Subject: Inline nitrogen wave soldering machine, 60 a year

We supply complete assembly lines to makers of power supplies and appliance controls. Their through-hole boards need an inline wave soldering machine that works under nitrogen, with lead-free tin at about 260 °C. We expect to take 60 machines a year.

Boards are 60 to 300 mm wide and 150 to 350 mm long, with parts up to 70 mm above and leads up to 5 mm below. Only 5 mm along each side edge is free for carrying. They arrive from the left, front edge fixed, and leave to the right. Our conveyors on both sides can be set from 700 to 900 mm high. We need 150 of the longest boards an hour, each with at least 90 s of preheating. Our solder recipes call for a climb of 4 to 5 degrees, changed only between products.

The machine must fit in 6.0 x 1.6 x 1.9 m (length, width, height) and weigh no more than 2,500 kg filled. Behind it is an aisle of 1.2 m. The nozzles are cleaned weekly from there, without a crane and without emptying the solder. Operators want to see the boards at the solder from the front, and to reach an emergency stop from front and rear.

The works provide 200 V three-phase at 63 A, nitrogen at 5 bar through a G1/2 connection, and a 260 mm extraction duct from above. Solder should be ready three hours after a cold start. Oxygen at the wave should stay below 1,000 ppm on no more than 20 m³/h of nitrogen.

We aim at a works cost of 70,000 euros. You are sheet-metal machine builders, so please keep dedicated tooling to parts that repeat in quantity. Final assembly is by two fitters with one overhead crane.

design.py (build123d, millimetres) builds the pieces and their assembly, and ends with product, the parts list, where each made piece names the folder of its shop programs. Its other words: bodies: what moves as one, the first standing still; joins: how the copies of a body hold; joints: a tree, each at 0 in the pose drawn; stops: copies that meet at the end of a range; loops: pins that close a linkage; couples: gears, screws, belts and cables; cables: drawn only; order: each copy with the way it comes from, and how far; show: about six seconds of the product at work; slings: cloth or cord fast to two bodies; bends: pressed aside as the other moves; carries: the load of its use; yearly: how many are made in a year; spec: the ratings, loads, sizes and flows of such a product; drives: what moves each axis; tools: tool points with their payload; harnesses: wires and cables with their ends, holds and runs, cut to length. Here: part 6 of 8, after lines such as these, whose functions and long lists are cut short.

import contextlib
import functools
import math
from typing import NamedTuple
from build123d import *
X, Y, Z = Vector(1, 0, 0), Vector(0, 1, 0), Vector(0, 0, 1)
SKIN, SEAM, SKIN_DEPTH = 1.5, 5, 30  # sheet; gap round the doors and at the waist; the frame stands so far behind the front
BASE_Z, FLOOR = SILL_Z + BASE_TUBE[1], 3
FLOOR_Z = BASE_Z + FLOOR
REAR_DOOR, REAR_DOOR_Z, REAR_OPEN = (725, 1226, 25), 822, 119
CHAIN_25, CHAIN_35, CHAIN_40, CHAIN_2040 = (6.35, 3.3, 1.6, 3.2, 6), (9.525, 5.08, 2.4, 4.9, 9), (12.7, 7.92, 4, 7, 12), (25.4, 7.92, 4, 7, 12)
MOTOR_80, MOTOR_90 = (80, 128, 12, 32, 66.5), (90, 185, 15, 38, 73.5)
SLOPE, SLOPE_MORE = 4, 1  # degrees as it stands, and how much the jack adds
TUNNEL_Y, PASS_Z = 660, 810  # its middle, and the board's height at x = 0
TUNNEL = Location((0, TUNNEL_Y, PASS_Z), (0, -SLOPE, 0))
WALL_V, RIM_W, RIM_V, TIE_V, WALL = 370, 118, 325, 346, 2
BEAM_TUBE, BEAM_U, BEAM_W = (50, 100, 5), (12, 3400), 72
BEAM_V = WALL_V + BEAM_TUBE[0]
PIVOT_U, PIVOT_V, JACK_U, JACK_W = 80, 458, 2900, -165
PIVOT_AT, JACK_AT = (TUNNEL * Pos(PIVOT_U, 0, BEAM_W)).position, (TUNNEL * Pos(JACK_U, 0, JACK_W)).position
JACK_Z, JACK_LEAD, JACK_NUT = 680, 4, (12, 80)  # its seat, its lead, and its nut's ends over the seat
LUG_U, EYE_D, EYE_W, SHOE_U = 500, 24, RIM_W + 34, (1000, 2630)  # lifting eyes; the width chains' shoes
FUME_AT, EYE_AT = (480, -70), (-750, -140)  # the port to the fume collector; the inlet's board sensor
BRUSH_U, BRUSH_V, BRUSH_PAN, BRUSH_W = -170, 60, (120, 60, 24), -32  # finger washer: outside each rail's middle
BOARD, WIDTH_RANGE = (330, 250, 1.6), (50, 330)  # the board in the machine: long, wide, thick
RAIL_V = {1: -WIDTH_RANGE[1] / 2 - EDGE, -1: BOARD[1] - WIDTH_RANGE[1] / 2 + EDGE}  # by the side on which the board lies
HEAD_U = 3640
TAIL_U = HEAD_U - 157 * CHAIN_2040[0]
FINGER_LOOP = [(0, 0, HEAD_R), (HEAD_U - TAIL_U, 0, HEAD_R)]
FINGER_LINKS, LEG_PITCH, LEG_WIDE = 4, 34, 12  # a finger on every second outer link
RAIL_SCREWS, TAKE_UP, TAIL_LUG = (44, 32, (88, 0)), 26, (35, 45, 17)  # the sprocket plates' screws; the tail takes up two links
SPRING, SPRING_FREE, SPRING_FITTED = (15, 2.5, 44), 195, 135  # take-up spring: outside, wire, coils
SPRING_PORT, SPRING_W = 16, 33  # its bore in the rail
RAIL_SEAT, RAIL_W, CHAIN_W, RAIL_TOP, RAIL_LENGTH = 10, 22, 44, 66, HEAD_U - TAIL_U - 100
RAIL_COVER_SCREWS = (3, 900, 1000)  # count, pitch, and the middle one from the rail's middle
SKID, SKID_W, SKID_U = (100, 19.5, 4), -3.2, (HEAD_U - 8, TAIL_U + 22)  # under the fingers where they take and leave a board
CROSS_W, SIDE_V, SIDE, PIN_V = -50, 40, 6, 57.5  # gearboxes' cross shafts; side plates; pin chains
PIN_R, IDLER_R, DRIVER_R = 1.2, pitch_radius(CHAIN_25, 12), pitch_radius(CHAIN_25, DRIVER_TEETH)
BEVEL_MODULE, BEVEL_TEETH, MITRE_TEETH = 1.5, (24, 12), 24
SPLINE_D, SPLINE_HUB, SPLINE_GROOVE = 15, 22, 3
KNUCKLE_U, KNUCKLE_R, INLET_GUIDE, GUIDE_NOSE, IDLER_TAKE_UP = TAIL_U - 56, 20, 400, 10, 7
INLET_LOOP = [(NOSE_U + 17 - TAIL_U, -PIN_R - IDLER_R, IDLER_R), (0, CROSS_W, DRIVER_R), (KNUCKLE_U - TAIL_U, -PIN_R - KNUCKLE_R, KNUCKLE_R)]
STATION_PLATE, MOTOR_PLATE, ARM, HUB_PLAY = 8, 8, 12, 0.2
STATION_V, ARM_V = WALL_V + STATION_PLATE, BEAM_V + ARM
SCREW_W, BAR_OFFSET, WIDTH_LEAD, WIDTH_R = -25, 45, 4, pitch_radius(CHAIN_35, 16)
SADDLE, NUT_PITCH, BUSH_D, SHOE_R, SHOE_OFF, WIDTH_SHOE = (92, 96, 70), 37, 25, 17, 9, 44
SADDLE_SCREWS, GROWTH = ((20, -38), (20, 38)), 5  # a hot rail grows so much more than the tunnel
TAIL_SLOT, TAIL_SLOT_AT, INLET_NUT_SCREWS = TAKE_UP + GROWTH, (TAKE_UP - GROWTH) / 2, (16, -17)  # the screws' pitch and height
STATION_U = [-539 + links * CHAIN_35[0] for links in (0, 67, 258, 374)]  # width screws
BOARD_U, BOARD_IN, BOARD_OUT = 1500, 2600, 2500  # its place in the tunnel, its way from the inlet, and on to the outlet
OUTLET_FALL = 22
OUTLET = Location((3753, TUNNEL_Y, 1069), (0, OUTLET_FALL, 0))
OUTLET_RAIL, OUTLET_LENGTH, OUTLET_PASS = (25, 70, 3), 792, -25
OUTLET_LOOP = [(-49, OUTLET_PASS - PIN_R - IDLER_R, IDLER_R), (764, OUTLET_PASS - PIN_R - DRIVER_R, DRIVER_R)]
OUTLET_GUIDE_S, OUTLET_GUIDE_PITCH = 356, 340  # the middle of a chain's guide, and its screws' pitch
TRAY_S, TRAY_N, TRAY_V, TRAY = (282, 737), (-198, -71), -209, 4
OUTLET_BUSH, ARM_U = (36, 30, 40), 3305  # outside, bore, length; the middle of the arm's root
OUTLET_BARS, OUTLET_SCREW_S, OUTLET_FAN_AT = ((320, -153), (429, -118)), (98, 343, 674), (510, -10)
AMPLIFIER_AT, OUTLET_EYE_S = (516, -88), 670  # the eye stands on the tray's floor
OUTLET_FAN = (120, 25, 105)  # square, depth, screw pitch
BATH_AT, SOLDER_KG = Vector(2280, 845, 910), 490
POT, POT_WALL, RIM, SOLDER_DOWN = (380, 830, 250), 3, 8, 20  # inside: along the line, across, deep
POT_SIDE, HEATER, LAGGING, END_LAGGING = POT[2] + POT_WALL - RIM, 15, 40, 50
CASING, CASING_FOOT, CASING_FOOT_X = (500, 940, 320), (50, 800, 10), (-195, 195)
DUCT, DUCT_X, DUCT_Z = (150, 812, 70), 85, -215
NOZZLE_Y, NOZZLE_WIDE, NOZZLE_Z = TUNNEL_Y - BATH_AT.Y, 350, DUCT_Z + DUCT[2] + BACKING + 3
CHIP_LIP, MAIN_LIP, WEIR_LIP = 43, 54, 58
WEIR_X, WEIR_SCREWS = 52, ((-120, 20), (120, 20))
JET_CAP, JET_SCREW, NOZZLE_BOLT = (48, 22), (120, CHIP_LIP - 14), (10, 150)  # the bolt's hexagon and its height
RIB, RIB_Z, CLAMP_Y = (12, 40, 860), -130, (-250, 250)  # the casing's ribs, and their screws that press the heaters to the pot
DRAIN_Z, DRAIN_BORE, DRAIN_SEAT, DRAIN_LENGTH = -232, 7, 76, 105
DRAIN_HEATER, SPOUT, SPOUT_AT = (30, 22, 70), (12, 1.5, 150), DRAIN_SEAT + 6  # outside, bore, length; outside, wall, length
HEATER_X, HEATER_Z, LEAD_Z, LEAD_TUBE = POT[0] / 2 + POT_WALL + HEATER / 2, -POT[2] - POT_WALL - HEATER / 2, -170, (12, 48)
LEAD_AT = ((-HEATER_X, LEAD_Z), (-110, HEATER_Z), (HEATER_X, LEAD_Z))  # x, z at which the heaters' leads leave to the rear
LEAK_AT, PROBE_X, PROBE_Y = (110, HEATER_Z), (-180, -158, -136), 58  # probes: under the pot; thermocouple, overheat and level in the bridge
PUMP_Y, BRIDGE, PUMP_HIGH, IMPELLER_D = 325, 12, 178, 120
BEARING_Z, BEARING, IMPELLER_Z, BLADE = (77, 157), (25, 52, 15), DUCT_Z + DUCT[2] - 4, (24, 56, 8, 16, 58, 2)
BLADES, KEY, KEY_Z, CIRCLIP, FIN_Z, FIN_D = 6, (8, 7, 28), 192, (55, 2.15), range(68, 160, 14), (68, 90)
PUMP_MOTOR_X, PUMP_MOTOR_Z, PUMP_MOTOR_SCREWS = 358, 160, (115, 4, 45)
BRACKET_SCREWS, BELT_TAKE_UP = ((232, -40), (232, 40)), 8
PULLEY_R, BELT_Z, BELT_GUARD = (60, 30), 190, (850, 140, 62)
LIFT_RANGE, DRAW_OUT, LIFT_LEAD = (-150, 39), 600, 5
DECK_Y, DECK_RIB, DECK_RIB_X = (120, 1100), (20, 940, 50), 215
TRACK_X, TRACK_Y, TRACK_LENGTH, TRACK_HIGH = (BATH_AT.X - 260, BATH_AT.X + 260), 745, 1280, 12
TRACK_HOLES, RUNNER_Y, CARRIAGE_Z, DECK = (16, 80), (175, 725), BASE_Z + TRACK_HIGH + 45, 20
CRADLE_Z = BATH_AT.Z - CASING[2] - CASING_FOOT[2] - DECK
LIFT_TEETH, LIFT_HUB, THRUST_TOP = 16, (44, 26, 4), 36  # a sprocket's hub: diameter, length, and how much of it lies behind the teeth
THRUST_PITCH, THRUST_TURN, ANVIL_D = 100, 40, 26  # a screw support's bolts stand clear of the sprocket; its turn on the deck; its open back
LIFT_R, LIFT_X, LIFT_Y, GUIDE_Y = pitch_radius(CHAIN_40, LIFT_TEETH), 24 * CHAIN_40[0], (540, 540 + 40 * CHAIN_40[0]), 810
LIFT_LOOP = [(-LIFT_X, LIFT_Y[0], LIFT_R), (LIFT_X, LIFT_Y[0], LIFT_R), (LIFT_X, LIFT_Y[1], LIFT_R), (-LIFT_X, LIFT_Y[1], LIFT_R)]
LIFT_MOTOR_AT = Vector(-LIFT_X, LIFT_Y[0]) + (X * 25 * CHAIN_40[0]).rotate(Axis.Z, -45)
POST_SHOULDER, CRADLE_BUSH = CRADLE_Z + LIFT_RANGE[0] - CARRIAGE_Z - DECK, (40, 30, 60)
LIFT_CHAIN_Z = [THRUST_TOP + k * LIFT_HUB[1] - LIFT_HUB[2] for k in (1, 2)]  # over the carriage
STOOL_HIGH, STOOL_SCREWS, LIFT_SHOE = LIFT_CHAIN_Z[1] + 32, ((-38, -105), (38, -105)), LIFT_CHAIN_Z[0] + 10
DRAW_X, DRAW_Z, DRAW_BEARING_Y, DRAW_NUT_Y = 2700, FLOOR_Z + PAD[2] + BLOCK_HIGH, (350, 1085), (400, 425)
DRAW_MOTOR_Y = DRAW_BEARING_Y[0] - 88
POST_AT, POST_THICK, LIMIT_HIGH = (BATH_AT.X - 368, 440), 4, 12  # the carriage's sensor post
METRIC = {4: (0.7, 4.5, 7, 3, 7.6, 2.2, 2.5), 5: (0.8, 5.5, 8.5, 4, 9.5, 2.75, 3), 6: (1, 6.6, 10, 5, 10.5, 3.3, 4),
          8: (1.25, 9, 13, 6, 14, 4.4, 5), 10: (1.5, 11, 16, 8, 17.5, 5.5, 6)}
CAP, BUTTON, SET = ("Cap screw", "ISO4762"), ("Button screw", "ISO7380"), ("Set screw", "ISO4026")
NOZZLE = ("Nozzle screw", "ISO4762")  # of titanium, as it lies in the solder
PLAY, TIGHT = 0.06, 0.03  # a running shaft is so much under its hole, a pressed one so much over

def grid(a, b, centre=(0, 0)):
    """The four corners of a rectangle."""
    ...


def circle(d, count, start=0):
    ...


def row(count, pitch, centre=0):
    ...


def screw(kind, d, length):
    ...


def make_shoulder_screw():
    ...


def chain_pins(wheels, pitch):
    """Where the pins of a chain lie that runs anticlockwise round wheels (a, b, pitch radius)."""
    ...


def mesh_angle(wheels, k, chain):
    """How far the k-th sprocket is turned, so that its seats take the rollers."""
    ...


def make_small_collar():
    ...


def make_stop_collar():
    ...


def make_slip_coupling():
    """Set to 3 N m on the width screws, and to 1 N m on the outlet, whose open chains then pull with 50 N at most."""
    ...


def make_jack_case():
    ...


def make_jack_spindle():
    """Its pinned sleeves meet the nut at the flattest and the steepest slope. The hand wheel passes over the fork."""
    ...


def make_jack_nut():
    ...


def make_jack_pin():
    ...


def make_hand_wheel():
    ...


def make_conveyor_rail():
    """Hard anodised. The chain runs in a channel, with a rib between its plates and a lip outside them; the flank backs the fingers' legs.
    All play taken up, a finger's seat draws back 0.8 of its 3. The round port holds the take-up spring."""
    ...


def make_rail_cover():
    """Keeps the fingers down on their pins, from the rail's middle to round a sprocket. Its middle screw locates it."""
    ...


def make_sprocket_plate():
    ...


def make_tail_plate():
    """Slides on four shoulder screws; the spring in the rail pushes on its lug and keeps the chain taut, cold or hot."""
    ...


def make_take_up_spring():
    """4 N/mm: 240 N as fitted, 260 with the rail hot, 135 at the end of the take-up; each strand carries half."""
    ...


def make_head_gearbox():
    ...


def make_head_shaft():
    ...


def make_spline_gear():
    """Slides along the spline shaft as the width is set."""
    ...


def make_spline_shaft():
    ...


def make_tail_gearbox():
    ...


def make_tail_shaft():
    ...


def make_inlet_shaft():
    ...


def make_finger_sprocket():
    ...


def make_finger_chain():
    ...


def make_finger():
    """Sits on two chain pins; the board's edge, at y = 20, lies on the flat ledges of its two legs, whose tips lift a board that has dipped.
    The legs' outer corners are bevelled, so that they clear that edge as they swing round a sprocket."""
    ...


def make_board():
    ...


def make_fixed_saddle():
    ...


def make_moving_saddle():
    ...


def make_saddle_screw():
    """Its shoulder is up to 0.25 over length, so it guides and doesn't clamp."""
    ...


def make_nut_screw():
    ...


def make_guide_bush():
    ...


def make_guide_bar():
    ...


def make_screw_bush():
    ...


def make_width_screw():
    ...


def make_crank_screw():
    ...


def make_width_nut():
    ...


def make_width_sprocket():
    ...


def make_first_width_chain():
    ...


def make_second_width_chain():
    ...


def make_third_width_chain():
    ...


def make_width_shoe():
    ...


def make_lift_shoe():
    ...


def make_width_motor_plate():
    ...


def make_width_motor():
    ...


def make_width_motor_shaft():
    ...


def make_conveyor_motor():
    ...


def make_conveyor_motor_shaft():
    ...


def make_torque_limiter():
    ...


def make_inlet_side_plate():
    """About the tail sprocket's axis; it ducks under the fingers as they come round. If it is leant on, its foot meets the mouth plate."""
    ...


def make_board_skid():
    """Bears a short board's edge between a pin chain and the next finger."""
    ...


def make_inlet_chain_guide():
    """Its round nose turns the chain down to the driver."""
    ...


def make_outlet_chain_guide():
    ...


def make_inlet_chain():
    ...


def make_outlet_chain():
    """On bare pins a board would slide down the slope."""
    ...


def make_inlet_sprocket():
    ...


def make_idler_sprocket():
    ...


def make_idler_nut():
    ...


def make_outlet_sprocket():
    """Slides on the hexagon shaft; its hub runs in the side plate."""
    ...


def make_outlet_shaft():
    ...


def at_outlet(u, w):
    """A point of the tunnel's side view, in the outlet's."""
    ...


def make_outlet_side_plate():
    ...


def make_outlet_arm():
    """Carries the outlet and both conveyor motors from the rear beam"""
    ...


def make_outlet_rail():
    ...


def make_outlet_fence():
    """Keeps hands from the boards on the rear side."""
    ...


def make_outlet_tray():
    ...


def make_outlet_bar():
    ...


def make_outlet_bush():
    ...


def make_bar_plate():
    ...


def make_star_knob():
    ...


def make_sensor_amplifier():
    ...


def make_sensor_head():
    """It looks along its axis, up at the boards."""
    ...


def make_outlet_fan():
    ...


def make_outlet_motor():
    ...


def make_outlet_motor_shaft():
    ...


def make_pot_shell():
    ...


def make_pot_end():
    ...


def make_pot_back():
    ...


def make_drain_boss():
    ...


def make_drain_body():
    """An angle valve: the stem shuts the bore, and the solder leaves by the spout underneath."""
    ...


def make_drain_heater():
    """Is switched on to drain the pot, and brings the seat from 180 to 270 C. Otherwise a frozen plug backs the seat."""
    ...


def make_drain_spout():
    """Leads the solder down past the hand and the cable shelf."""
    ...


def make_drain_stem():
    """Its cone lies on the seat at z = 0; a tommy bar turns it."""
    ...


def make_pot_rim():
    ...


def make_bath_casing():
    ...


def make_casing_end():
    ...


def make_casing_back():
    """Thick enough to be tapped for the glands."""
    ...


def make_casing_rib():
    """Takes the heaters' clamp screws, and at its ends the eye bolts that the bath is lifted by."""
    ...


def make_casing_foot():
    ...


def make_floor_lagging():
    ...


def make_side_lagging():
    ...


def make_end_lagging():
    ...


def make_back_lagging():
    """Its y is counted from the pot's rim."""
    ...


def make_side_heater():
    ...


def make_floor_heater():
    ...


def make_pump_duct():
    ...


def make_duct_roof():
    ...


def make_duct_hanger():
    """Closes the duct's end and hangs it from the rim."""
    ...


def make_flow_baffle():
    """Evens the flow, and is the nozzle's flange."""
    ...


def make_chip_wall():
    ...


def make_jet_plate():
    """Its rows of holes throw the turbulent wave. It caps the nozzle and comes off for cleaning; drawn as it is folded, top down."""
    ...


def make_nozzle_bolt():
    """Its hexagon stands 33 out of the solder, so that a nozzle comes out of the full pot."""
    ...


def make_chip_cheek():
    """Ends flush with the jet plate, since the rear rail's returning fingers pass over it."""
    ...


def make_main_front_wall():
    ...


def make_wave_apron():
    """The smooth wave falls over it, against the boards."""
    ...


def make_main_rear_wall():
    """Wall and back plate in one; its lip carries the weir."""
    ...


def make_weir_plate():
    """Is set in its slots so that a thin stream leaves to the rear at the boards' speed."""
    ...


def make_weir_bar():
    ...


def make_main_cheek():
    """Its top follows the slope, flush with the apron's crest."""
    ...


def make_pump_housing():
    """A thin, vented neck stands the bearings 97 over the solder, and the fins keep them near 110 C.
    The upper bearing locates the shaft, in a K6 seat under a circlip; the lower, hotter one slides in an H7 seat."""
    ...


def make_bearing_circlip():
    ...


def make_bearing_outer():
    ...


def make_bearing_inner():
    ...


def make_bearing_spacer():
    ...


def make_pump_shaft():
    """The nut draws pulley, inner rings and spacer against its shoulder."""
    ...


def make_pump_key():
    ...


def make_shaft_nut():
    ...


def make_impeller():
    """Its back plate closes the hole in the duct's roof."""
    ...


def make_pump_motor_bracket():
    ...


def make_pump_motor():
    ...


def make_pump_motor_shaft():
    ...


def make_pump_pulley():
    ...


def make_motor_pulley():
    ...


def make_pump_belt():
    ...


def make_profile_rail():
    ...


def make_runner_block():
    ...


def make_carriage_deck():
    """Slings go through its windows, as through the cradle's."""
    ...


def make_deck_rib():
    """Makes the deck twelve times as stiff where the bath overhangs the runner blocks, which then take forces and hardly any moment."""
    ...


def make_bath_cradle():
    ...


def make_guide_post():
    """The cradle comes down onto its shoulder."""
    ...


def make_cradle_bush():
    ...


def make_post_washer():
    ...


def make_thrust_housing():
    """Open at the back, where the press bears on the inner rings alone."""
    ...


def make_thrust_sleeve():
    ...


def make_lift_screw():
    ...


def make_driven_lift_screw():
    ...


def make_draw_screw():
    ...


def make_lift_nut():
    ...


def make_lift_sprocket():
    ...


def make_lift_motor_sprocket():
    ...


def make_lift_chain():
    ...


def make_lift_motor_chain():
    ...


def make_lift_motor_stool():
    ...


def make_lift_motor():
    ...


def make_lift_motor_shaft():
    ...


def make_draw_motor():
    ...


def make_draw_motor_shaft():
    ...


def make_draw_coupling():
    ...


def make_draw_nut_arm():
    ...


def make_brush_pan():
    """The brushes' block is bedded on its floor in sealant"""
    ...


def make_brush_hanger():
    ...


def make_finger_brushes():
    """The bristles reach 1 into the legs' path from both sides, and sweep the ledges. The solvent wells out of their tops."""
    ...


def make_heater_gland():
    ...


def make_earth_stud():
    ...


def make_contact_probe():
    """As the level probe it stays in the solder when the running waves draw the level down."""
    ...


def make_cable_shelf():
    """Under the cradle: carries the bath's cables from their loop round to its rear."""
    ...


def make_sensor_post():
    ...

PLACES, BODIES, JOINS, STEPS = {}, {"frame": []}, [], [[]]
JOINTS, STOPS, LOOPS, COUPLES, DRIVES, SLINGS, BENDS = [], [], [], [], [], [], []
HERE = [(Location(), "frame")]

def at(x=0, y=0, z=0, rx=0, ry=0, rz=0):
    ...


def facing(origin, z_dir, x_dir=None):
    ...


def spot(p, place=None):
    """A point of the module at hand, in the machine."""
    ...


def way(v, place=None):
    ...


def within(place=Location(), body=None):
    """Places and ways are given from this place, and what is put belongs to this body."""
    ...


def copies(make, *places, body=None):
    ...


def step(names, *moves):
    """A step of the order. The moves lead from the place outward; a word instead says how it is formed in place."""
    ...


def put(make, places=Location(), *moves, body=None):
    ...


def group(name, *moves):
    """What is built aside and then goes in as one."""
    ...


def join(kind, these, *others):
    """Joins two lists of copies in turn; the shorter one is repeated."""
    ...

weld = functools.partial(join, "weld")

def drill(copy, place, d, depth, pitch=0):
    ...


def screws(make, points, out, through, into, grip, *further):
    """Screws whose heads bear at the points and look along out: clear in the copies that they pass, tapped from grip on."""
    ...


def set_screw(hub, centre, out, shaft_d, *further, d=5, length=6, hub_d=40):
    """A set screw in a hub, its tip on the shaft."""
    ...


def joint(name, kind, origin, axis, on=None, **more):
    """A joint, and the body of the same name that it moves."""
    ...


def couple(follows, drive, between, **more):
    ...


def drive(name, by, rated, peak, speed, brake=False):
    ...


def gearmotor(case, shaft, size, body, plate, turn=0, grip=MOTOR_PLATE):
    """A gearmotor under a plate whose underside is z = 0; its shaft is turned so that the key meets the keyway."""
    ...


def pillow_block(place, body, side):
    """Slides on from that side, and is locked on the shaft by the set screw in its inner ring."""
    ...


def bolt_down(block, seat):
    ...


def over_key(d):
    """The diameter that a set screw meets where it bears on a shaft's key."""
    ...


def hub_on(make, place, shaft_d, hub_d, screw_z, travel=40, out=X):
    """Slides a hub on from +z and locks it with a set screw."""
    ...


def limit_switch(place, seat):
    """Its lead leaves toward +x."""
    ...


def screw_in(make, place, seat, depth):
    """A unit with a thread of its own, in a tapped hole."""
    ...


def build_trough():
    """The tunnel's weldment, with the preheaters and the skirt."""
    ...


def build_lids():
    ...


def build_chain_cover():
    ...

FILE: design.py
def build_tunnel():
    """The tunnel is built aside with its conveyors and its pillow blocks, and lowered onto its bearing pads and its jack."""
    with within(at(JACK_AT.X, TUNNEL_Y, JACK_Z)):
        case, nut, spindle = step(copies(make_jack_case) + copies(make_jack_nut, body="jack wheel")
                                  + copies(make_jack_spindle, at(z=JACK_AT.Z - JACK_Z), body="jack spindle"), Z * 100)
        screws(screw(CAP, 8, 25), [(a, b, 12) for a, b in grid(108, 80)], Z, [case], ["Jack pad-1"], 12)
        with within(body="jack wheel"):
            hub_on(make_hand_wheel, at(z=50), 35, 56, 8, 150)
    joint("tunnel", "hinge", PIVOT_AT, -Y, range=[0, SLOPE_MORE], holds_by=[case, spindle])
    joint("jack spindle", "slide", JACK_AT, Z)
    joint("jack wheel", "hinge", (JACK_AT.X, TUNNEL_Y, JACK_Z + 24), -Z)
    LOOPS.append({"type": "slot", "between": ["tunnel", "jack spindle"], "at": spot(JACK_AT), "axis": way(Y), "along": way(X, TUNNEL)})
    couple("jack wheel", "jack spindle", [nut, spindle], ratio=360 / JACK_LEAD)
    STOPS.extend({"joint": "tunnel", "at": limit, "between": [spindle, nut]} for limit in (0, SLOPE_MORE))

    with group("tunnel", Z * 900), within(TUNNEL, "tunnel"):
        build_trough()
        build_conveyor()
        build_outlet()
        pipe_brushes()
        build_lids()
        with within(body="frame"):
            blocks = [pillow_block(at(PIVOT_U, side * PIVOT_V, BEAM_W, ry=SLOPE), "tunnel", side) for side in (-1, 1)]
    for k, block in enumerate(blocks):
        bolt_down(block, f"Bearing pad-{k + 1}")
    join("press", put(make_jack_pin, facing(JACK_AT - Y * 13, Y), Y * 40, body="jack spindle"), [spindle])
    with within(TUNNEL, "tunnel"):
        build_chain_cover()


def side_view(v, wheel=(0, 0), turn=0, side=-1):
    """A place in the side view at this v, its z toward side; x is turned by so much in that view."""
    return facing((wheel[0], v, wheel[1]), Y * side, X.rotate(Axis.Y, -turn))


def pin_chain_track(name, side, plate, loop, guide, guide_at, *screw_row, slotted=False):
    """The guide and the idler of a pin chain on their side plate."""
    face = side * (SIDE_V + SIDE)
    strip = put(guide, at(guide_at[0], face + side * 7.5, guide_at[1]), Y * side * 20)
    screws(screw(BUTTON, 4, 12), [(u, side * SIDE_V, guide_at[1] - 5) for u in row(*screw_row, guide_at[0])], Y * -side, plate, strip, SIDE)
    joint(name, "hinge", (loop[0][0], side * PIN_V, loop[0][1]), Y)
    idler = put(make_idler_sprocket, side_view(side * PIN_V, loop[0], mesh_angle(loop, 0, CHAIN_25), side), Y * side * 30, body=name)
    stud, = put(make_shoulder_screw, side_view(face, loop[0], 0, side), Y * side * 35)
    if slotted:  # the idler is set in its slot to tighten the chain
        put(make_idler_nut, side_view(side * SIDE_V, loop[0], 0, -side), Y * side * -20)
    else:
        drill(plate[0], PLACES[stud], 6, 10, METRIC[6][0])
    return idler


def build_rail(name, side):
    """One rail with its gearboxes, chains and fingers; the board lies toward side."""
    rail = put(make_conveyor_rail, at(TAIL_U + 50))
    with within(at(TAIL_U + TAIL_LUG[1])):
        screws(screw(CAP, 8, 25), [(SPRING_FITTED + 4, 0, RAIL_W)], -Z, [], rail, 0)  # the spring's seat
        put(make_take_up_spring, facing((0, 0, SPRING_W), X), -X * SPRING_FITTED)
    wheels, cases = [], []
    for end, u, turn, case in (("head", HEAD_U, 180, make_head_gearbox), ("tail", TAIL_U, 0, make_tail_gearbox)):
        with within(at(u, rz=turn)):
            plate = put(make_sprocket_plate if end == "head" else make_tail_plate, at(), -Z * 30)
            if end == "head":
                screws(screw(CAP, 6, 20), [(a, b, RAIL_W - RAIL_SEAT) for a, b in grid(*RAIL_SCREWS)], -Z, plate, rail, RAIL_SEAT)
            else:
                for a, b in grid(*RAIL_SCREWS):
                    screw_in(make_saddle_screw, at(a, b, RAIL_W, rx=180), rail, 11)
        with within(at(u, rz=90 - 90 * side)):
            body = joint(f"{name} {end}", "hinge", (0, 0, 0), Z * -side)
            unit, across = copies(case), facing((0, 0, CROSS_W), Y, Z)
            if end == "head":
                unit += copies(make_head_shaft, at(z=CROSS_W, rz=180 / MITRE_TEETH), body=body)
                unit += copies(make_spline_gear, across, body="conveyor" if side > 0 else "sliding gear")
            else:
                unit += copies(make_tail_shaft, at(z=CROSS_W), body=body)
                unit += copies(make_inlet_shaft, across * at(rz=180 / BEVEL_TEETH[1]), body=joint(f"{name} inlet", "hinge", (0, 30, CROSS_W), Y * side))
            cases += step(unit, -Z * 70)[:1]
            screws(screw(BUTTON, 5, 16), [(a, b, RAIL_W) for a, b in grid(36, 36)], Z, plate, unit[:1], RAIL_SEAT)
            with within(body=body):
                wheels += hub_on(make_finger_sprocket, at(z=CHAIN_W, rz=90), 12, 36, 14)
    with within(at(TAIL_U)):
        chain = put(make_finger_chain, at(z=CHAIN_W), "threaded")
        pins = [Vector(pin) for pin in chain_pins(FINGER_LOOP, CHAIN_2040[0])]
        join("press", put(make_finger, [facing((a + b) / 2, Z, a - b) for a, b in zip(pins[::FINGER_LINKS], pins[1::FINGER_LINKS])],
                          Z * 80), chain)
    couple(f"{name} tail", f"{name} head", wheels[::-1], belt=chain[0])
    couple(f"{name} inlet", f"{name} tail", [unit[2], unit[1]], ratio=BEVEL_TEETH[0] / BEVEL_TEETH[1])
    for turn in (180, 0):
        with within(at((HEAD_U + TAIL_U) / 2, 0, RAIL_TOP, rz=turn)):
            put(make_rail_cover, at(), Z * 20)
            screws(screw(BUTTON, 5, 10), [(a, 0, SKIN) for a in row(*RAIL_COVER_SCREWS)], Z, [], rail, SKIN)

    with within(at(BRUSH_U, rz=90 + 90 * side)):
        with group(f"{name} brushes", -Z * 40):
            basin = put(make_brush_pan, at(0, BRUSH_V, BRUSH_W))
            hanger = weld(put(make_brush_hanger, at(), -Y * 20), basin)
            brushes = put(make_finger_brushes, at(0, BRUSH_V, BRUSH_W + SKIN), Z * 60)
            screws(screw(BUTTON, 4, 8), [(a, BRUSH_V, BRUSH_W) for a in row(2, 80)], -Z, basin, brushes, SKIN)
        screws(screw(BUTTON, 4, 8), [(a, 16, RAIL_W - WALL) for a in row(2, 30)], -Z, hanger, rail, WALL)
    plate_v, plates = side * (SIDE_V + SIDE / 2), []
    for u, (make, place, move) in zip(SKID_U, ((make_outlet_side_plate, TUNNEL.inverse() * OUTLET * at(0, plate_v), -Z * 120),
                                               (make_inlet_side_plate, at(TAIL_U, plate_v), Y * side * 60))):
        with group(f"{name} {make.name.lower()}", move):
            plates += put(make, place)
            weld(put(make_board_skid, at(u, side * (SIDE_V + SIDE + SKID[1] / 2), SKID_W - SKID[2]), Y * side * 20), plates[-1:])
    for u, plate, case in zip((HEAD_U, TAIL_U), plates, cases):
        screws(screw(BUTTON, 5, 16), [(a, side * (SIDE_V + SIDE), b) for a, b in grid(39, 39, (u, CROSS_W))], Y * side, [plate], [case], SIDE)
    with within(at(TAIL_U)):
        idler = pin_chain_track(f"{name} nose", side, plates[1:], INLET_LOOP, make_inlet_chain_guide,
                                (KNUCKLE_U - TAIL_U - INLET_GUIDE / 2, -PIN_R - 3), 2, 300, slotted=True)
        with within(body=f"{name} inlet"):
            driver = hub_on(make_inlet_sprocket, side_view(side * PIN_V, INLET_LOOP[1], mesh_angle(INLET_LOOP, 1, CHAIN_25), side), 12, 26, 10)
        couple(f"{name} nose", f"{name} inlet", idler + driver, belt=put(make_inlet_chain, side_view(side * PIN_V), "threaded")[0])
    with within(TUNNEL.inverse() * OUTLET):
        pin_chain_track(f"{name} outlet idler", side, plates[:1], OUTLET_LOOP, make_outlet_chain_guide,
                        (OUTLET_GUIDE_S, OUTLET_PASS - PIN_R - 3), 3, OUTLET_GUIDE_PITCH)
        join("press", put(make_outlet_bush, [side_view(side * (SIDE_V - 8), bar, 0, side) for bar in OUTLET_BARS], Y * side * 30), plates[:1])

    for u in STATION_U[1:]:
        with within(at(u, 0, SCREW_W)):
            with group(f"{name} saddle at {u:.0f}", -Z * 60):
                block = put(make_fixed_saddle if side > 0 else make_moving_saddle)
                if side < 0:
                    join("press", put(make_guide_bush, facing((BAR_OFFSET, -20, 0), Y), Y * 50), block)
                    screws(screw(BUTTON, 4, 12), [(a, 26, 0) for a in row(2, NUT_PITCH)], Y, put(make_width_nut, facing((0, 20, 0), Y, X), Y * 40), block, 6)
            if u == STATION_U[-1]:
                screws(screw(CAP, 6, 20), [(a, b, RAIL_W - SCREW_W - RAIL_SEAT) for a, b in SADDLE_SCREWS], -Z, [], rail, RAIL_SEAT)
            else:
                for a, b in SADDLE_SCREWS:
                    screw_in(make_saddle_screw, at(a, b, RAIL_W - SCREW_W, rx=180), rail, 11)
    if side < 0:
        with within(at(STATION_U[0], 6 - SIDE_V, SCREW_W)):
            nut = put(make_width_nut, facing((0, 0, 0), -Y, X), Y * 20)
            for a in row(2, INLET_NUT_SCREWS[0]):
                screw_in(make_nut_screw, facing((a, -6, INLET_NUT_SCREWS[1]), -Y), nut, 8)


def build_conveyor():
    reach = [limit - BOARD[1] for limit in WIDTH_RANGE]
    joint("width", "slide", (STATION_U[2] + BAR_OFFSET, RAIL_V[-1], SCREW_W), Y, range=reach)
    for name, side, body in (("front", 1, "tunnel"), ("rear", -1, "width")):
        with group(f"{name} rail", Z * 250), within(at(0, RAIL_V[side]), body):
            build_rail(name, side)

    with within(at(STATION_U[1] + BAR_OFFSET, RAIL_V[-1], SCREW_W)):
        for limit, side in zip(reach, (-1, 1)):
            collar = put(make_stop_collar, facing((0, limit + side * 20, 0), Y * side), -Z * 40)
            STOPS.append({"joint": "width", "at": limit, "between": ["Moving saddle-1", *collar]})
    for k, (u, trough_name) in enumerate(zip(STATION_U[1:], ("Preheat", "Preheat", "Cooling"))):
        with within(at(u + BAR_OFFSET, 0, SCREW_W)):
            bar = put(make_guide_bar, facing((0, 0, 0), Y), -Y * 760)
            screws(screw(BUTTON, 8, 25), [(0, STATION_V, 0)], Y, [f"Rear station plate-{k + 2}", f"{trough_name} trough-1"], bar, STATION_PLATE + WALL)
            set_screw([f"Fixed saddle-{k + 1}"], (0, RAIL_V[1], 0), X, 20 - PLAY, Y * 150, Z * 200, hub_d=42)
    for k, (limit, side) in enumerate(zip(reach, (-1, 1))):
        set_screw([f"Stop collar-{k + 1}"], (STATION_U[1] + BAR_OFFSET, RAIL_V[-1] + limit + side * 27, SCREW_W), Z, 20 - PLAY, hub_d=32)

    wheels, face = {}, STATION_V + 2 + HUB_PLAY
    for k, u in enumerate(STATION_U):
        with within(at(u, 0, SCREW_W)):
            body = joint(f"width screw {k + 1}", "hinge", (0, -WALL_V, 0), -Y)
            spindle = put(make_width_screw if k else make_crank_screw, facing((0, 0, 0), Y, X), -Y * 830, body=body)
            for side, wall in ((-1, "Front"), (1, "Rear")):
                join("press", put(make_screw_bush, facing((0, side * STATION_V, 0), Y * side), Y * side * 130), [f"{wall} station plate-{k + 1}"])
            with within(body=body):
                wheels[k, 0] = hub_on(make_width_sprocket, facing((0, -face - 16, 0), Y, -Z), 12 - PLAY, 30, 10, -130)
                if k in (1, 2):
                    wheels[k, 1] = hub_on(make_width_sprocket, facing((0, -face - 28, 0), -Y, -Z), 12 - PLAY, 30, 10)
                if k < 3:
                    hub_on(make_small_collar, facing((0, face, 0), Y, -Z), 12 - PLAY, 24, 6)
                else:
                    coupling = hub_on(make_slip_coupling, facing((0, face, 0), Y, -Z), 12 - PLAY, 28, 7)
    couple(body, "width", spindle + ["Width nut-3"], ratio=360 / WIDTH_LEAD, unit=True)
    for k, make in ((2, make_third_width_chain), (1, make_second_width_chain), (0, make_first_width_chain)):
        chain, = put(make, side_view(-face - 16 - 12 * (k % 2), (STATION_U[k], SCREW_W)), "threaded")
        couple(f"width screw {k + 1}", f"width screw {k + 2}", wheels[k, k % 2] + wheels[k + 1, k % 2], belt=chain)
    for u, wall in zip(SHOE_U, ("Preheat trough-1", "Cooling trough-1")):
        with within(side_view(-WALL_V, (u, SCREW_W - WIDTH_R - CHAIN_35[4] / 2 - SHOE_R))):
            screws(screw(BUTTON, 5, 16), [(SHOE_OFF, 0, -WALL)], -Z, [wall], put(make_width_shoe, at(), Z * 60), WALL, -Z * 48, Y * 250)
    with within(at(STATION_U[3], BEAM_V, SCREW_W)):
        with group("width motor", Y * 40):
            plate = put(make_width_motor_plate)
            with within(facing((0, MOTOR_PLATE, 0), -Y, X)):
                motor = gearmotor(make_width_motor, make_width_motor_shaft, MOTOR_80, body, plate, -90)
        screws(screw(BUTTON, 5, 16), [(a, MOTOR_PLATE, b) for a, b in grid(60, 44, (0, 90))], Y, plate, ["Rear beam-1"], MOTOR_PLATE)
        with within(body=body):
            set_screw(coupling, (0, -13, 0), -Z, over_key(12), hub_d=28)
    drive("width", motor, rated=900, peak=1200, speed=6)

def build_outlet():
    with within(at(HEAD_U, 0, CROSS_W)):
        with within(body=joint("conveyor", "hinge", (0, RAIL_V[1], 0), Y)):
            put(make_spline_shaft, facing((0, 0, 0), Y, Z), Y * 460)
            limiter = hub_on(make_torque_limiter, facing((0, BEAM_V - 54, 0), Y, Z), over_key(SPLINE_D), 34, 7)
        rear_hub = (0, RAIL_V[-1] - 30, 0)
        joint("sliding gear", "slide", rear_hub, Y, on="conveyor")
        LOOPS.append({"between": ["sliding gear", "width"], "at": spot(rear_hub), "axis": way(Y)})
    for k, name in enumerate(("front", "rear")):
        couple(f"{name} head", "conveyor", [f"Head shaft-{k + 1}", f"Spline gear-{k + 1}"], ratio=1)

    with within(TUNNEL.inverse() * OUTLET):
        wheel, turn = OUTLET_LOOP[1], mesh_angle(OUTLET_LOOP, 1, CHAIN_25)
        joint("outlet", "hinge", (wheel[0], RAIL_V[1] + SIDE_V, wheel[1]), Y)
        rear_hub = (wheel[0], RAIL_V[-1] - SIDE_V - SIDE / 2, wheel[1])
        joint("sliding sprocket", "slide", rear_hub, Y, on="outlet")
        LOOPS.append({"between": ["sliding sprocket", "width"], "at": spot(rear_hub), "axis": way(Y)})
        for k, (name, side, body, carrier) in enumerate((("front", 1, "outlet", "tunnel"), ("rear", -1, "sliding sprocket", "width"))):
            v = RAIL_V[side] + side * PIN_V
            with within(side_view(v, wheel, turn, side), body):
                driver = put(make_outlet_sprocket, at(), Z * 40)
                hub_on(make_stop_collar, at(z=SIDE_V - PIN_V - HUB_PLAY, rx=180), 20 - PLAY, 32, 7)
            chain = put(make_outlet_chain, side_view(v), "threaded", body=carrier)
            couple(f"{name} outlet idler", "outlet", [f"Idler sprocket-{2 * k + 2}", *driver], belt=chain[0])
        with within(side_view(0, wheel, turn, 1), "outlet"):
            put(make_outlet_shaft, at(), Z * 360)
            coupling = hub_on(make_slip_coupling, at(z=WALL_V + 10 + HUB_PLAY), 12 - PLAY, 28, 7)

        bars = put(make_outlet_bar, [side_view(0, bar, 0, 1) for bar in OUTLET_BARS], Y * 360)
        with group("outlet tray", -Z * 150):
            tray = put(make_outlet_tray, at(z=TRAY_N[0]))
            with within(at(*OUTLET_FAN_AT, TRAY_N[0])):
                cooler = put(make_outlet_fan, at(rx=180), -Z * 20)
                screws(screw(BUTTON, 4, 12), [(a, b, TRAY) for a, b in grid(OUTLET_FAN[2], OUTLET_FAN[2])], Z, tray, cooler, TRAY)
            with within(side_view(TRAY_V, AMPLIFIER_AT)):
                screws(screw(BUTTON, 4, 12), [(a, 0, -TRAY) for a in row(2, 26)], -Z, tray, put(make_sensor_amplifier, at(), Z * 20), TRAY)
            screw_in(make_sensor_head, at(OUTLET_EYE_S, EYE_AT[1], TRAY_N[0] + TRAY), tray, TRAY)
            for width, beyond in zip(WIDTH_RANGE, (-SIDE, SIDE)):
                limit_switch(at(380, RAIL_V[-1] - SIDE_V - SIDE / 2 + width - BOARD[1] + beyond, TRAY_N[0] + TRAY), tray)
        with group("outlet arm", Y * 50):
            arm = put(make_outlet_arm, at(0, BEAM_V))
            with within(side_view(ARM_V, at_outlet(HEAD_U, CROSS_W), OUTLET_FALL + SLOPE)):
                motor = gearmotor(make_conveyor_motor, make_conveyor_motor_shaft, MOTOR_90, "conveyor", arm, 90, ARM)
                drive("conveyor", motor, rated=8, peak=8, speed=43)  # the motor gives 20 N m; the limiter slips before the sprockets do
            with within(side_view(ARM_V, wheel)):
                motor = gearmotor(make_outlet_motor, make_outlet_motor_shaft, MOTOR_80, "outlet", arm, turn, ARM)
                drive("outlet", motor, rated=1, peak=1, speed=115)  # the motor gives 8 N m; the coupling slips, and chains and boards need 0.2
        screws(screw(CAP, 10, 30), [(s, ARM_V, n) for s, n in OUTLET_BARS], Y, arm + tray, bars[:1], ARM + TRAY)
        screws(screw(BUTTON, 5, 10), [(700, BEAM_V - TRAY, n) for n in (-110, -170)], -Y, tray, arm, TRAY)
        with within(at(OUTLET_BARS[0][0], TRAY_V, OUTLET_BARS[0][1])):
            screws(screw(BUTTON, 8, 25), [(0, -3, 0)], -Y, put(make_bar_plate, at(), -Y * 20) + tray, bars[:1], 3 + TRAY)
        knob, = put(make_star_knob, side_view(TRAY_V, OUTLET_BARS[1]), -Y * 30)
        drill(tray[0], PLACES[knob], 9, 5)
        front = RAIL_V[1] + SIDE_V - OUTLET_RAIL[0]
        rail = put(make_outlet_rail, at(0, front + OUTLET_RAIL[0] / 2, -OUTLET_RAIL[1] / 2), -Y * 40)
        screws(screw(BUTTON, 5, 10), [(s, front + OUTLET_RAIL[0] - OUTLET_RAIL[2], -20) for s in OUTLET_SCREW_S], -Y,
               rail, ["Outlet side plate-1"], OUTLET_RAIL[2], -Y * 30)
        with within(at(0, RAIL_V[-1] - SIDE_V), "width"):
            fence = put(make_outlet_fence, at(), Z * 100)
            screws(screw(BUTTON, 5, 10), [(s, WALL, -20) for s in OUTLET_SCREW_S], Y, fence, ["Outlet side plate-2"], WALL)
        with within(side_view(BEAM_V - 13, wheel, turn, 1), "outlet"):
            set_screw(coupling, (0, 0, 0), X, over_key(12), hub_d=28)
    screws(screw(CAP, 10, 30), [(u, ARM_V, w) for u, w in grid(150, 48, (ARM_U, BEAM_W))], Y,
           arm + ["Rear beam-1"], ["Beam insert-1"], ARM + BEAM_TUBE[2])
    with within(body="conveyor"):
        set_screw(limiter, (HEAD_U, BEAM_V - 15, CROSS_W), Z, over_key(15), hub_d=34)


def load_board():
    """The fingers' ledges carry the work to the head sprockets."""
    with within(TUNNEL * at(BOARD_U, (BOARD[1] - WIDTH_RANGE[1]) / 2), "tunnel"):
        put(make_board, at(), -X * BOARD_IN, body=joint("board", "slide", (0, 0, 0), -X, range=[-BOARD_OUT, BOARD_IN], loose=True))


def build_lift():
    """The carriage on its rails, with the four lifting screws and the cradle."""
    rail_z = BASE_Z + TRACK_HIGH
    joint("bath draw", "slide", (TRACK_X[0], RUNNER_Y[1], rail_z + 20), Y, range=[0, DRAW_OUT],
          after={"bath lift": LIFT_RANGE[0], "bath door 1": REAR_OPEN, "bath door 2": REAR_OPEN})
    for k, x in enumerate(TRACK_X):
        guide = put(make_profile_rail, at(x, TRACK_Y, rail_z), Z * 60)
        screws(screw(CAP, 8, 25), [(x, y, rail_z + 14) for y in row(*TRACK_HOLES, TRACK_Y)], Z, guide, [f"Track bar-{k + 1}"], 14)
        put(make_runner_block, [at(x, y, rail_z) for y in RUNNER_Y], Y * TRACK_LENGTH, body="bath draw")

    with within(at(BATH_AT.X, 0, CARRIAGE_Z + DECK), "bath draw"):
        with group("deck", Z * 100):
            deck = put(make_carriage_deck, at(z=-DECK))
            weld(put(make_deck_rib, [at(x, sum(DECK_Y) / 2, -DECK - DECK_RIB[2]) for x in row(2, 2 * DECK_RIB_X)], -Z * 30), deck)
        for k, centre in enumerate((x - BATH_AT.X, y) for x in TRACK_X for y in RUNNER_Y):
            screws(screw(CAP, 8, 30), [(a, b, 0) for a, b in grid(40, 40, centre)], Z, deck, [f"Runner block-{k + 1}"], DECK)
        posts = join("press", put(make_guide_post, [at(x, GUIDE_Y) for x in (-LIFT_X, LIFT_X)], Z * 40), deck)
        # The bath follows the tunnel up, 38 a degree: the tunnel's gap switch ends its rise, and the stop plate holds it if that fails.
        joint("bath lift", "slide", (LIFT_X, GUIDE_Y, 300), Z, range=list(LIFT_RANGE), after={"tunnel": SLOPE_MORE})
        spindles, wheels = [], []
        for k, (x, y, _) in enumerate(LIFT_LOOP):
            with within(at(x, y)):
                body = joint(f"lift screw {k + 1}", "hinge", (0, 0, 20), -Z)
                with within(body=body), group(body, Z * 60):  # the support is pressed on at the bench, behind the sprockets
                    spindles += put(make_lift_screw if k else make_driven_lift_screw)
                    if k == 0:
                        driven = hub_on(make_lift_sprocket, at(z=LIFT_CHAIN_Z[1], rx=180), over_key(20), LIFT_HUB[0], 15, 110)
                    wheels += hub_on(make_lift_sprocket, at(z=LIFT_CHAIN_Z[0], rx=180), over_key(20), LIFT_HUB[0], 15, 80)
                    unit = step(copies(make_thrust_housing, at(rz=THRUST_TURN), body="bath draw") + copies(make_thrust_sleeve, at(z=4)), -Z * 40)
                    join("press", spindles[-1:], unit[1:])
                with within(at(rz=THRUST_TURN)):
                    screws(screw(CAP, 8, 25), [(0, b, 12) for b in row(2, THRUST_PITCH)], Z, unit[:1], deck, 12)
        chain, = put(make_lift_chain, at(z=LIFT_CHAIN_Z[0]), "threaded")
        couple("lift screw 1", "bath lift", [spindles[0], "Lift nut-1"], ratio=360 / LIFT_LEAD, unit=True)
        for k in range(1, len(wheels)):
            couple(f"lift screw {k + 1}", f"lift screw {k}", [wheels[k], wheels[k - 1]], belt=chain)
        with within(at(0, LIFT_Y[1] + LIFT_R - CHAIN_40[4] / 2 - SHOE_R)):
            screws(screw(CAP, 8, 80), [(SHOE_OFF, 0, LIFT_SHOE)], Z, put(make_lift_shoe, at(), Z * 80), deck, LIFT_SHOE)
        with within(at(*LIFT_MOTOR_AT)):
            body = joint("lift motor", "hinge", (0, 0, STOOL_HIGH + 10), -Z)
            with group("lift motor", Z * 60):
                stool = put(make_lift_motor_stool)
                with within(at(z=STOOL_HIGH, rx=180)):
                    drive("bath lift", gearmotor(make_lift_motor, make_lift_motor_shaft, MOTOR_90, body, stool, grip=6),
                          rated=10500, peak=13000, speed=1, brake=True)
                with within(body=body):
                    driver = hub_on(make_lift_motor_sprocket, at(z=LIFT_CHAIN_Z[1]), over_key(15), LIFT_HUB[0], 12, -40)
            screws(screw(CAP, 8, 25), [(a, b, 6) for a, b in STOOL_SCREWS], Z, [], deck, 6)
        chain = put(make_lift_motor_chain, at(z=LIFT_CHAIN_Z[1]), "threaded")

        with within(at(z=CRADLE_Z - CARRIAGE_Z - DECK)):
            with within(body="bath lift"), group("cradle", Z * 180):
                cradle = put(make_bath_cradle)
                bushes = join("press", put(make_cradle_bush, [at(x, GUIDE_Y) for x in (-LIFT_X, LIFT_X)], Z * 40), cradle)
                shelf = put(make_cable_shelf, at(z=-3), -Z * 20)
                screws(screw(BUTTON, 5, 10), [(x, y, -3) for x, y in ((-340, 900), (-335, 1225), (0, 1225), (335, 1225))], -Z, shelf, cradle, 3)
                weld(put(make_earth_stud, at(-400, 980), Z * 30), shelf)
                for x, y, _ in LIFT_LOOP:
                    nut = put(make_lift_nut, at(x, y, rx=180), -Z * 50)
                    screws(screw(BUTTON, 5, 16), [(a, y, -10) for a in row(2, 48, x)], -Z, nut, cradle, 10)
            couple("lift motor", "lift screw 1", driver + driven, belt=chain[0])
            for x, post in zip((-LIFT_X, LIFT_X), posts):
                washer = put(make_post_washer, at(x, GUIDE_Y, LIFT_RANGE[1] + CRADLE_BUSH[2]), Z * 20)
                screws(screw(CAP, 8, 25), [(x, GUIDE_Y, LIFT_RANGE[1] + CRADLE_BUSH[2] + 5)], Z, washer, [post], 5)
        with within(at(POST_AT[0] - BATH_AT.X, POST_AT[1])):
            with group("sensor post", -X * 90):
                mast = put(make_sensor_post)
                limit_switch(facing((POST_THICK, 30, POST_SHOULDER + 2), X, -Y), mast)  # it trips as the cradle's edge comes down to its middle
            screws(screw(BUTTON, 5, 10), [(x, -35, POST_THICK) for x in (29, 59)], Z, mast, deck, POST_THICK)
        STOPS.extend({"joint": "bath lift", "at": limit, "between": [bushes[1], other]} for limit, other in zip(LIFT_RANGE, (post, *washer)))

    for y in (DRAW_NUT_Y[0] + 2, DRAW_NUT_Y[1] + DRAW_OUT - 2):
        limit_switch(at(DRAW_X + 25, y, FLOOR_Z), ["Right floor-1", "Cross beam-5"])
    with within(at(DRAW_X, 0, DRAW_Z)):
        body = joint("draw screw", "hinge", (0, DRAW_BEARING_Y[0], 0), -Y)
        with group("draw screw", Z * 100):
            arm = put(make_draw_nut_arm, at(0, DRAW_NUT_Y[0]), body="bath draw")
            with within(facing((0, DRAW_NUT_Y[0], 0), -Y, X), "bath draw"):
                nut = put(make_lift_nut, at(), Z * 50)
                screws(screw(BUTTON, 5, 16), [(a, 0, 10) for a in row(2, 48)], Z, nut, arm, 10)
            spindle = put(make_draw_screw, facing((0, DRAW_BEARING_Y[0], 0), Y, Z), Y * 160, body=body)
            blocks = [pillow_block(at(0, y), body, side) for y, side in zip(DRAW_BEARING_Y, (-1, 1))]
            with within(body=body):
                coupling = hub_on(make_draw_coupling, facing((0, DRAW_BEARING_Y[0] - 24, 0), -Y, Z), over_key(15), 34, 10)
        for k, block in enumerate(blocks):
            bolt_down(block, f"Bearing pad-{k + 3}")
        with within(body="bath draw"):
            screws(screw(CAP, 8, 30), [(x, sum(DRAW_NUT_Y) / 2, CARRIAGE_Z + DECK + 20 - DRAW_Z) for x in (-115, -85)], Z, arm, deck, 20)
        with within(facing((0, DRAW_MOTOR_Y, 0), Y, X)):
            motor = gearmotor(make_draw_motor, make_draw_motor_shaft, MOTOR_90, body, ["Draw motor bracket-1"], -90)
        drive("bath draw", motor, rated=1700, peak=2200, speed=8)
        with within(body=body):
            set_screw(coupling, (0, DRAW_MOTOR_Y + 24, 0), Z, over_key(15), hub_d=34)
    couple(body, "bath draw", spindle + nut, ratio=360 / LIFT_LEAD, unit=True)
    STOPS.extend({"joint": "bath draw", "at": limit, "between": [*arm, f"Draw stop-{k + 1}"]} for k, limit in enumerate((0, DRAW_OUT)))


def build_wave(name, side, rim):
    """A duct with its nozzle: the chip wave upstream, the main wave downstream."""
    with within(at(side * DUCT_X)):
        with group(f"{name} duct", Z * 260):
            duct = put(make_pump_duct, at(z=DUCT_Z))
            roof = weld(put(make_duct_roof, at(z=DUCT_Z + DUCT[2]), Z * 20), duct)
            hangers = [weld(put(make_duct_hanger, at(0, end * DUCT[1] / 2, rz=90 - 90 * end), Y * end * 20), duct, roof) for end in (-1, 1)]
        for end, hanger in zip((-1, 1), hangers):
            screws(screw(BUTTON, 5, 10), [(a, end * (DUCT[1] / 2 + 26), POT_WALL) for a in row(2, 100)], Z, hanger, rim, POT_WALL)
        with within(at(0, NOZZLE_Y)):
            with group(f"{name} nozzle", Z * 200):
                flange = put(make_flow_baffle, at(z=NOZZLE_Z))
                if side < 0:
                    walls = put(make_chip_wall, [at(), at(rz=180)], Z * 20)
                else:
                    walls = put(make_main_front_wall, at(), Z * 20) + put(make_main_rear_wall, at(), Z * 20)
                    weld(put(make_wave_apron, at(), Z * 20), walls[:1])
                    bar = weld(put(make_weir_bar, at(), Y * 330), walls[1:])
                weld(walls, flange)
                for end in (-1, 1):
                    weld(put(make_chip_cheek if side < 0 else make_main_cheek, at(0, end * (NOZZLE_WIDE / 2 + 1)), Y * end * 40), walls, flange)
                if side > 0:
                    put(make_weir_plate, at(), X * 20)
                    screws(screw(NOZZLE, 5, 10), [(WEIR_X + WALL, *place) for place in WEIR_SCREWS], X, walls[1:], bar, 2 * WALL)
                else:
                    cap = put(make_jet_plate, at(z=CHIP_LIP, ry=180), Z * 30)
                    for hand, wall in zip((1, -1), walls):
                        screws(screw(NOZZLE, 5, 10), [(hand * JET_CAP[0] / 2, hand * JET_SCREW[0], JET_SCREW[1])], X * hand, cap, [wall], WALL)
            for bolt in put(make_nozzle_bolt, [at(0, y, NOZZLE_Z) for y in row(2, NOZZLE_WIDE + 28)], Z * 220):
                drill(flange[0], PLACES[bolt], METRIC[6][1], 4)
                drill(roof[0], PLACES[bolt] * Pos(0, 0, -3), 6, 10, METRIC[6][0])


def build_pump(name, side, bridge):
    with within(at(rz=90 - 90 * side)):
        with within(at(DUCT_X)):
            joint(name, "hinge", (0, 0, 80), Z)
            with group(f"{name} bearings", Z * 40):
                housing = put(make_pump_housing)
                rings = []
                for z in BEARING_Z:
                    outer, inner = step(copies(make_bearing_outer, at(z=z)) + copies(make_bearing_inner, at(z=z), body=name), Z * 130)
                    rings.append(inner)
                    if z == BEARING_Z[0]:
                        put(make_bearing_spacer, at(z=z + BEARING[2]), Z * 130, body=name)
                join("press", [outer], housing)
                put(make_bearing_circlip, at(z=z + BEARING[2]), Z * 20)
            screws(screw(CAP, 8, 25), [(a, b, 24) for a, b in circle(110, 4, 45)], Z, housing, bridge, 12)
            with within(body=name):
                with group(f"{name} rotor", -Z * 240):
                    shaft = join("press", put(make_pump_shaft), rings)
                    weld(put(make_impeller, at(z=IMPELLER_Z), -Z * 40), shaft)
                put(make_pump_key, at(BEARING[0] / 2 - 4, 0, KEY_Z), X * 20)
                driven = put(make_pump_pulley, at(z=BELT_Z), Z * 60)
                put(make_shaft_nut, at(z=BELT_Z + 22), Z * 20)
        bracket = put(make_pump_motor_bracket, at(), Z * 20)
        screws(screw(CAP, 8, 16), [(a, b, BRIDGE + 6) for a, b in BRACKET_SCREWS], Z, [], bridge, 6)
        with within(at(PUMP_MOTOR_X, 0, PUMP_MOTOR_Z, rz=90 - 90 * side)):
            rotor = joint(f"{name} motor", "hinge", (0, 0, -10), Z)
            motor = step(copies(make_pump_motor) + copies(make_pump_motor_shaft, body=rotor), -Z * 60)
            screws(screw(CAP, 8, 16), [(a, b, 6) for a, b in circle(*PUMP_MOTOR_SCREWS)], Z, bracket, motor[:1], 6)
            with within(body=rotor):
                driver = hub_on(make_motor_pulley, at(z=BELT_Z - PUMP_MOTOR_Z), over_key(14), 32, -16)
        # The endless belt is slipped over the pulleys while the bracket is slid in
        couple(rotor, name, driver + driven, belt=put(make_pump_belt, at(DUCT_X, 0, BELT_Z), "wound")[0])
    drive(name, motor, rated=5, peak=7.5, speed=3600)


def build_pot():
    """The pot hangs by its rim in the lagged casing, with the heaters pressed to its walls."""
    floor, wall_x, wall_y = -POT[2] - POT_WALL, POT[0] / 2 + POT_WALL, POT[1] / 2 + POT_WALL
    middle, drain = floor + (POT_SIDE - HEATER) / 2, facing((0, wall_y, DRAIN_Z), Y, X)
    casing = put(make_bath_casing, at(z=-CASING[2]))
    weld(put(make_casing_foot, [at(x, 0, -CASING[2] - CASING_FOOT[2]) for x in CASING_FOOT_X], -Z * 20), casing)
    weld(put(make_casing_end, at(0, (WALL - CASING[1]) / 2, -CASING[2]), -Y * 20), casing)
    weld(put(make_casing_back, at(0, CASING[1] / 2, -CASING[2]), Y * 20), casing)
    ribs = [weld(put(make_casing_rib, at(side * CASING[0] / 2, 0, RIB_Z, rz=90 - 90 * side), X * side * 20), casing)[0] for side in (-1, 1)]
    put(make_floor_lagging, at(z=WALL - CASING[2]), Z * 340)
    put(make_side_lagging, [at(side * (wall_x + HEATER), 0, middle, ry=90 * side) for side in (-1, 1)], Z * 300)
    put(make_back_lagging, at(0, wall_y + END_LAGGING, rx=90), Z * 300)
    lead_first = -Y * (LEAD_TUBE[1] + 1), Z * 300
    put(make_floor_heater, at(z=floor - HEATER), *lead_first)
    put(make_side_heater, [at(side * HEATER_X - HEATER / 2, 0, floor + POT_SIDE / 2, ry=90) for side in (-1, 1)], *lead_first)
    put(make_end_lagging, at(0, -wall_y, middle, rx=90), Z * 300)
    with group("pot", Z * 300):
        back = put(make_pot_back, at(0, wall_y - POT_WALL / 2, floor))
        weld(put(make_drain_boss, drain, -Y * 20), back)
        shell = weld(put(make_pot_shell, at(z=floor), -Y * 40), back)
        end = weld(put(make_pot_end, at(0, POT_WALL / 2 - wall_y, floor), -Y * 20), shell)
        rim = weld(put(make_pot_rim, at(), Z * 20), shell, back, end)
    screws(screw(BUTTON, 5, 10), [(x, y, -RIM - WALL) for x, y in grid(CASING[0] + 22, CASING[1] - 40)], -Z, casing, rim, WALL)
    for side, rib in zip((-1, 1), ribs):
        for clamp in put(screw(SET, 8, 60), [facing((side * (wall_x + HEATER + 60), y, RIB_Z), X * side) for y in CLAMP_Y], X * side * 60):
            drill(rib, PLACES[clamp], 8, 20, METRIC[8][0])
            drill(casing[0], PLACES[clamp], 11, 24)
        for y in row(2, RIB[2] - 60):
            drill(rib, HERE[-1][0] * facing((side * (CASING[0] / 2 + RIB[0]), y, RIB_Z), X * side), 10, RIB[0], METRIC[10][0])
    with within(drain), group("drain", Z * 80):
        valve = put(make_drain_body)
        weld(put(make_drain_spout, facing((0, 12, SPOUT_AT), Y), Y * 20), valve)
        put(make_drain_heater, at(), -Z * 90)
    for make, (x, z) in (*[(make_heater_gland, lead) for lead in LEAD_AT], (make_contact_probe, LEAK_AT)):
        screw_in(make, facing((x, CASING[1] / 2 + WALL, z), Y, X), ["Casing back-1"], 2 * WALL)
    put(make_drain_stem, drain * at(z=DRAIN_SEAT), Y * 40)
    return rim
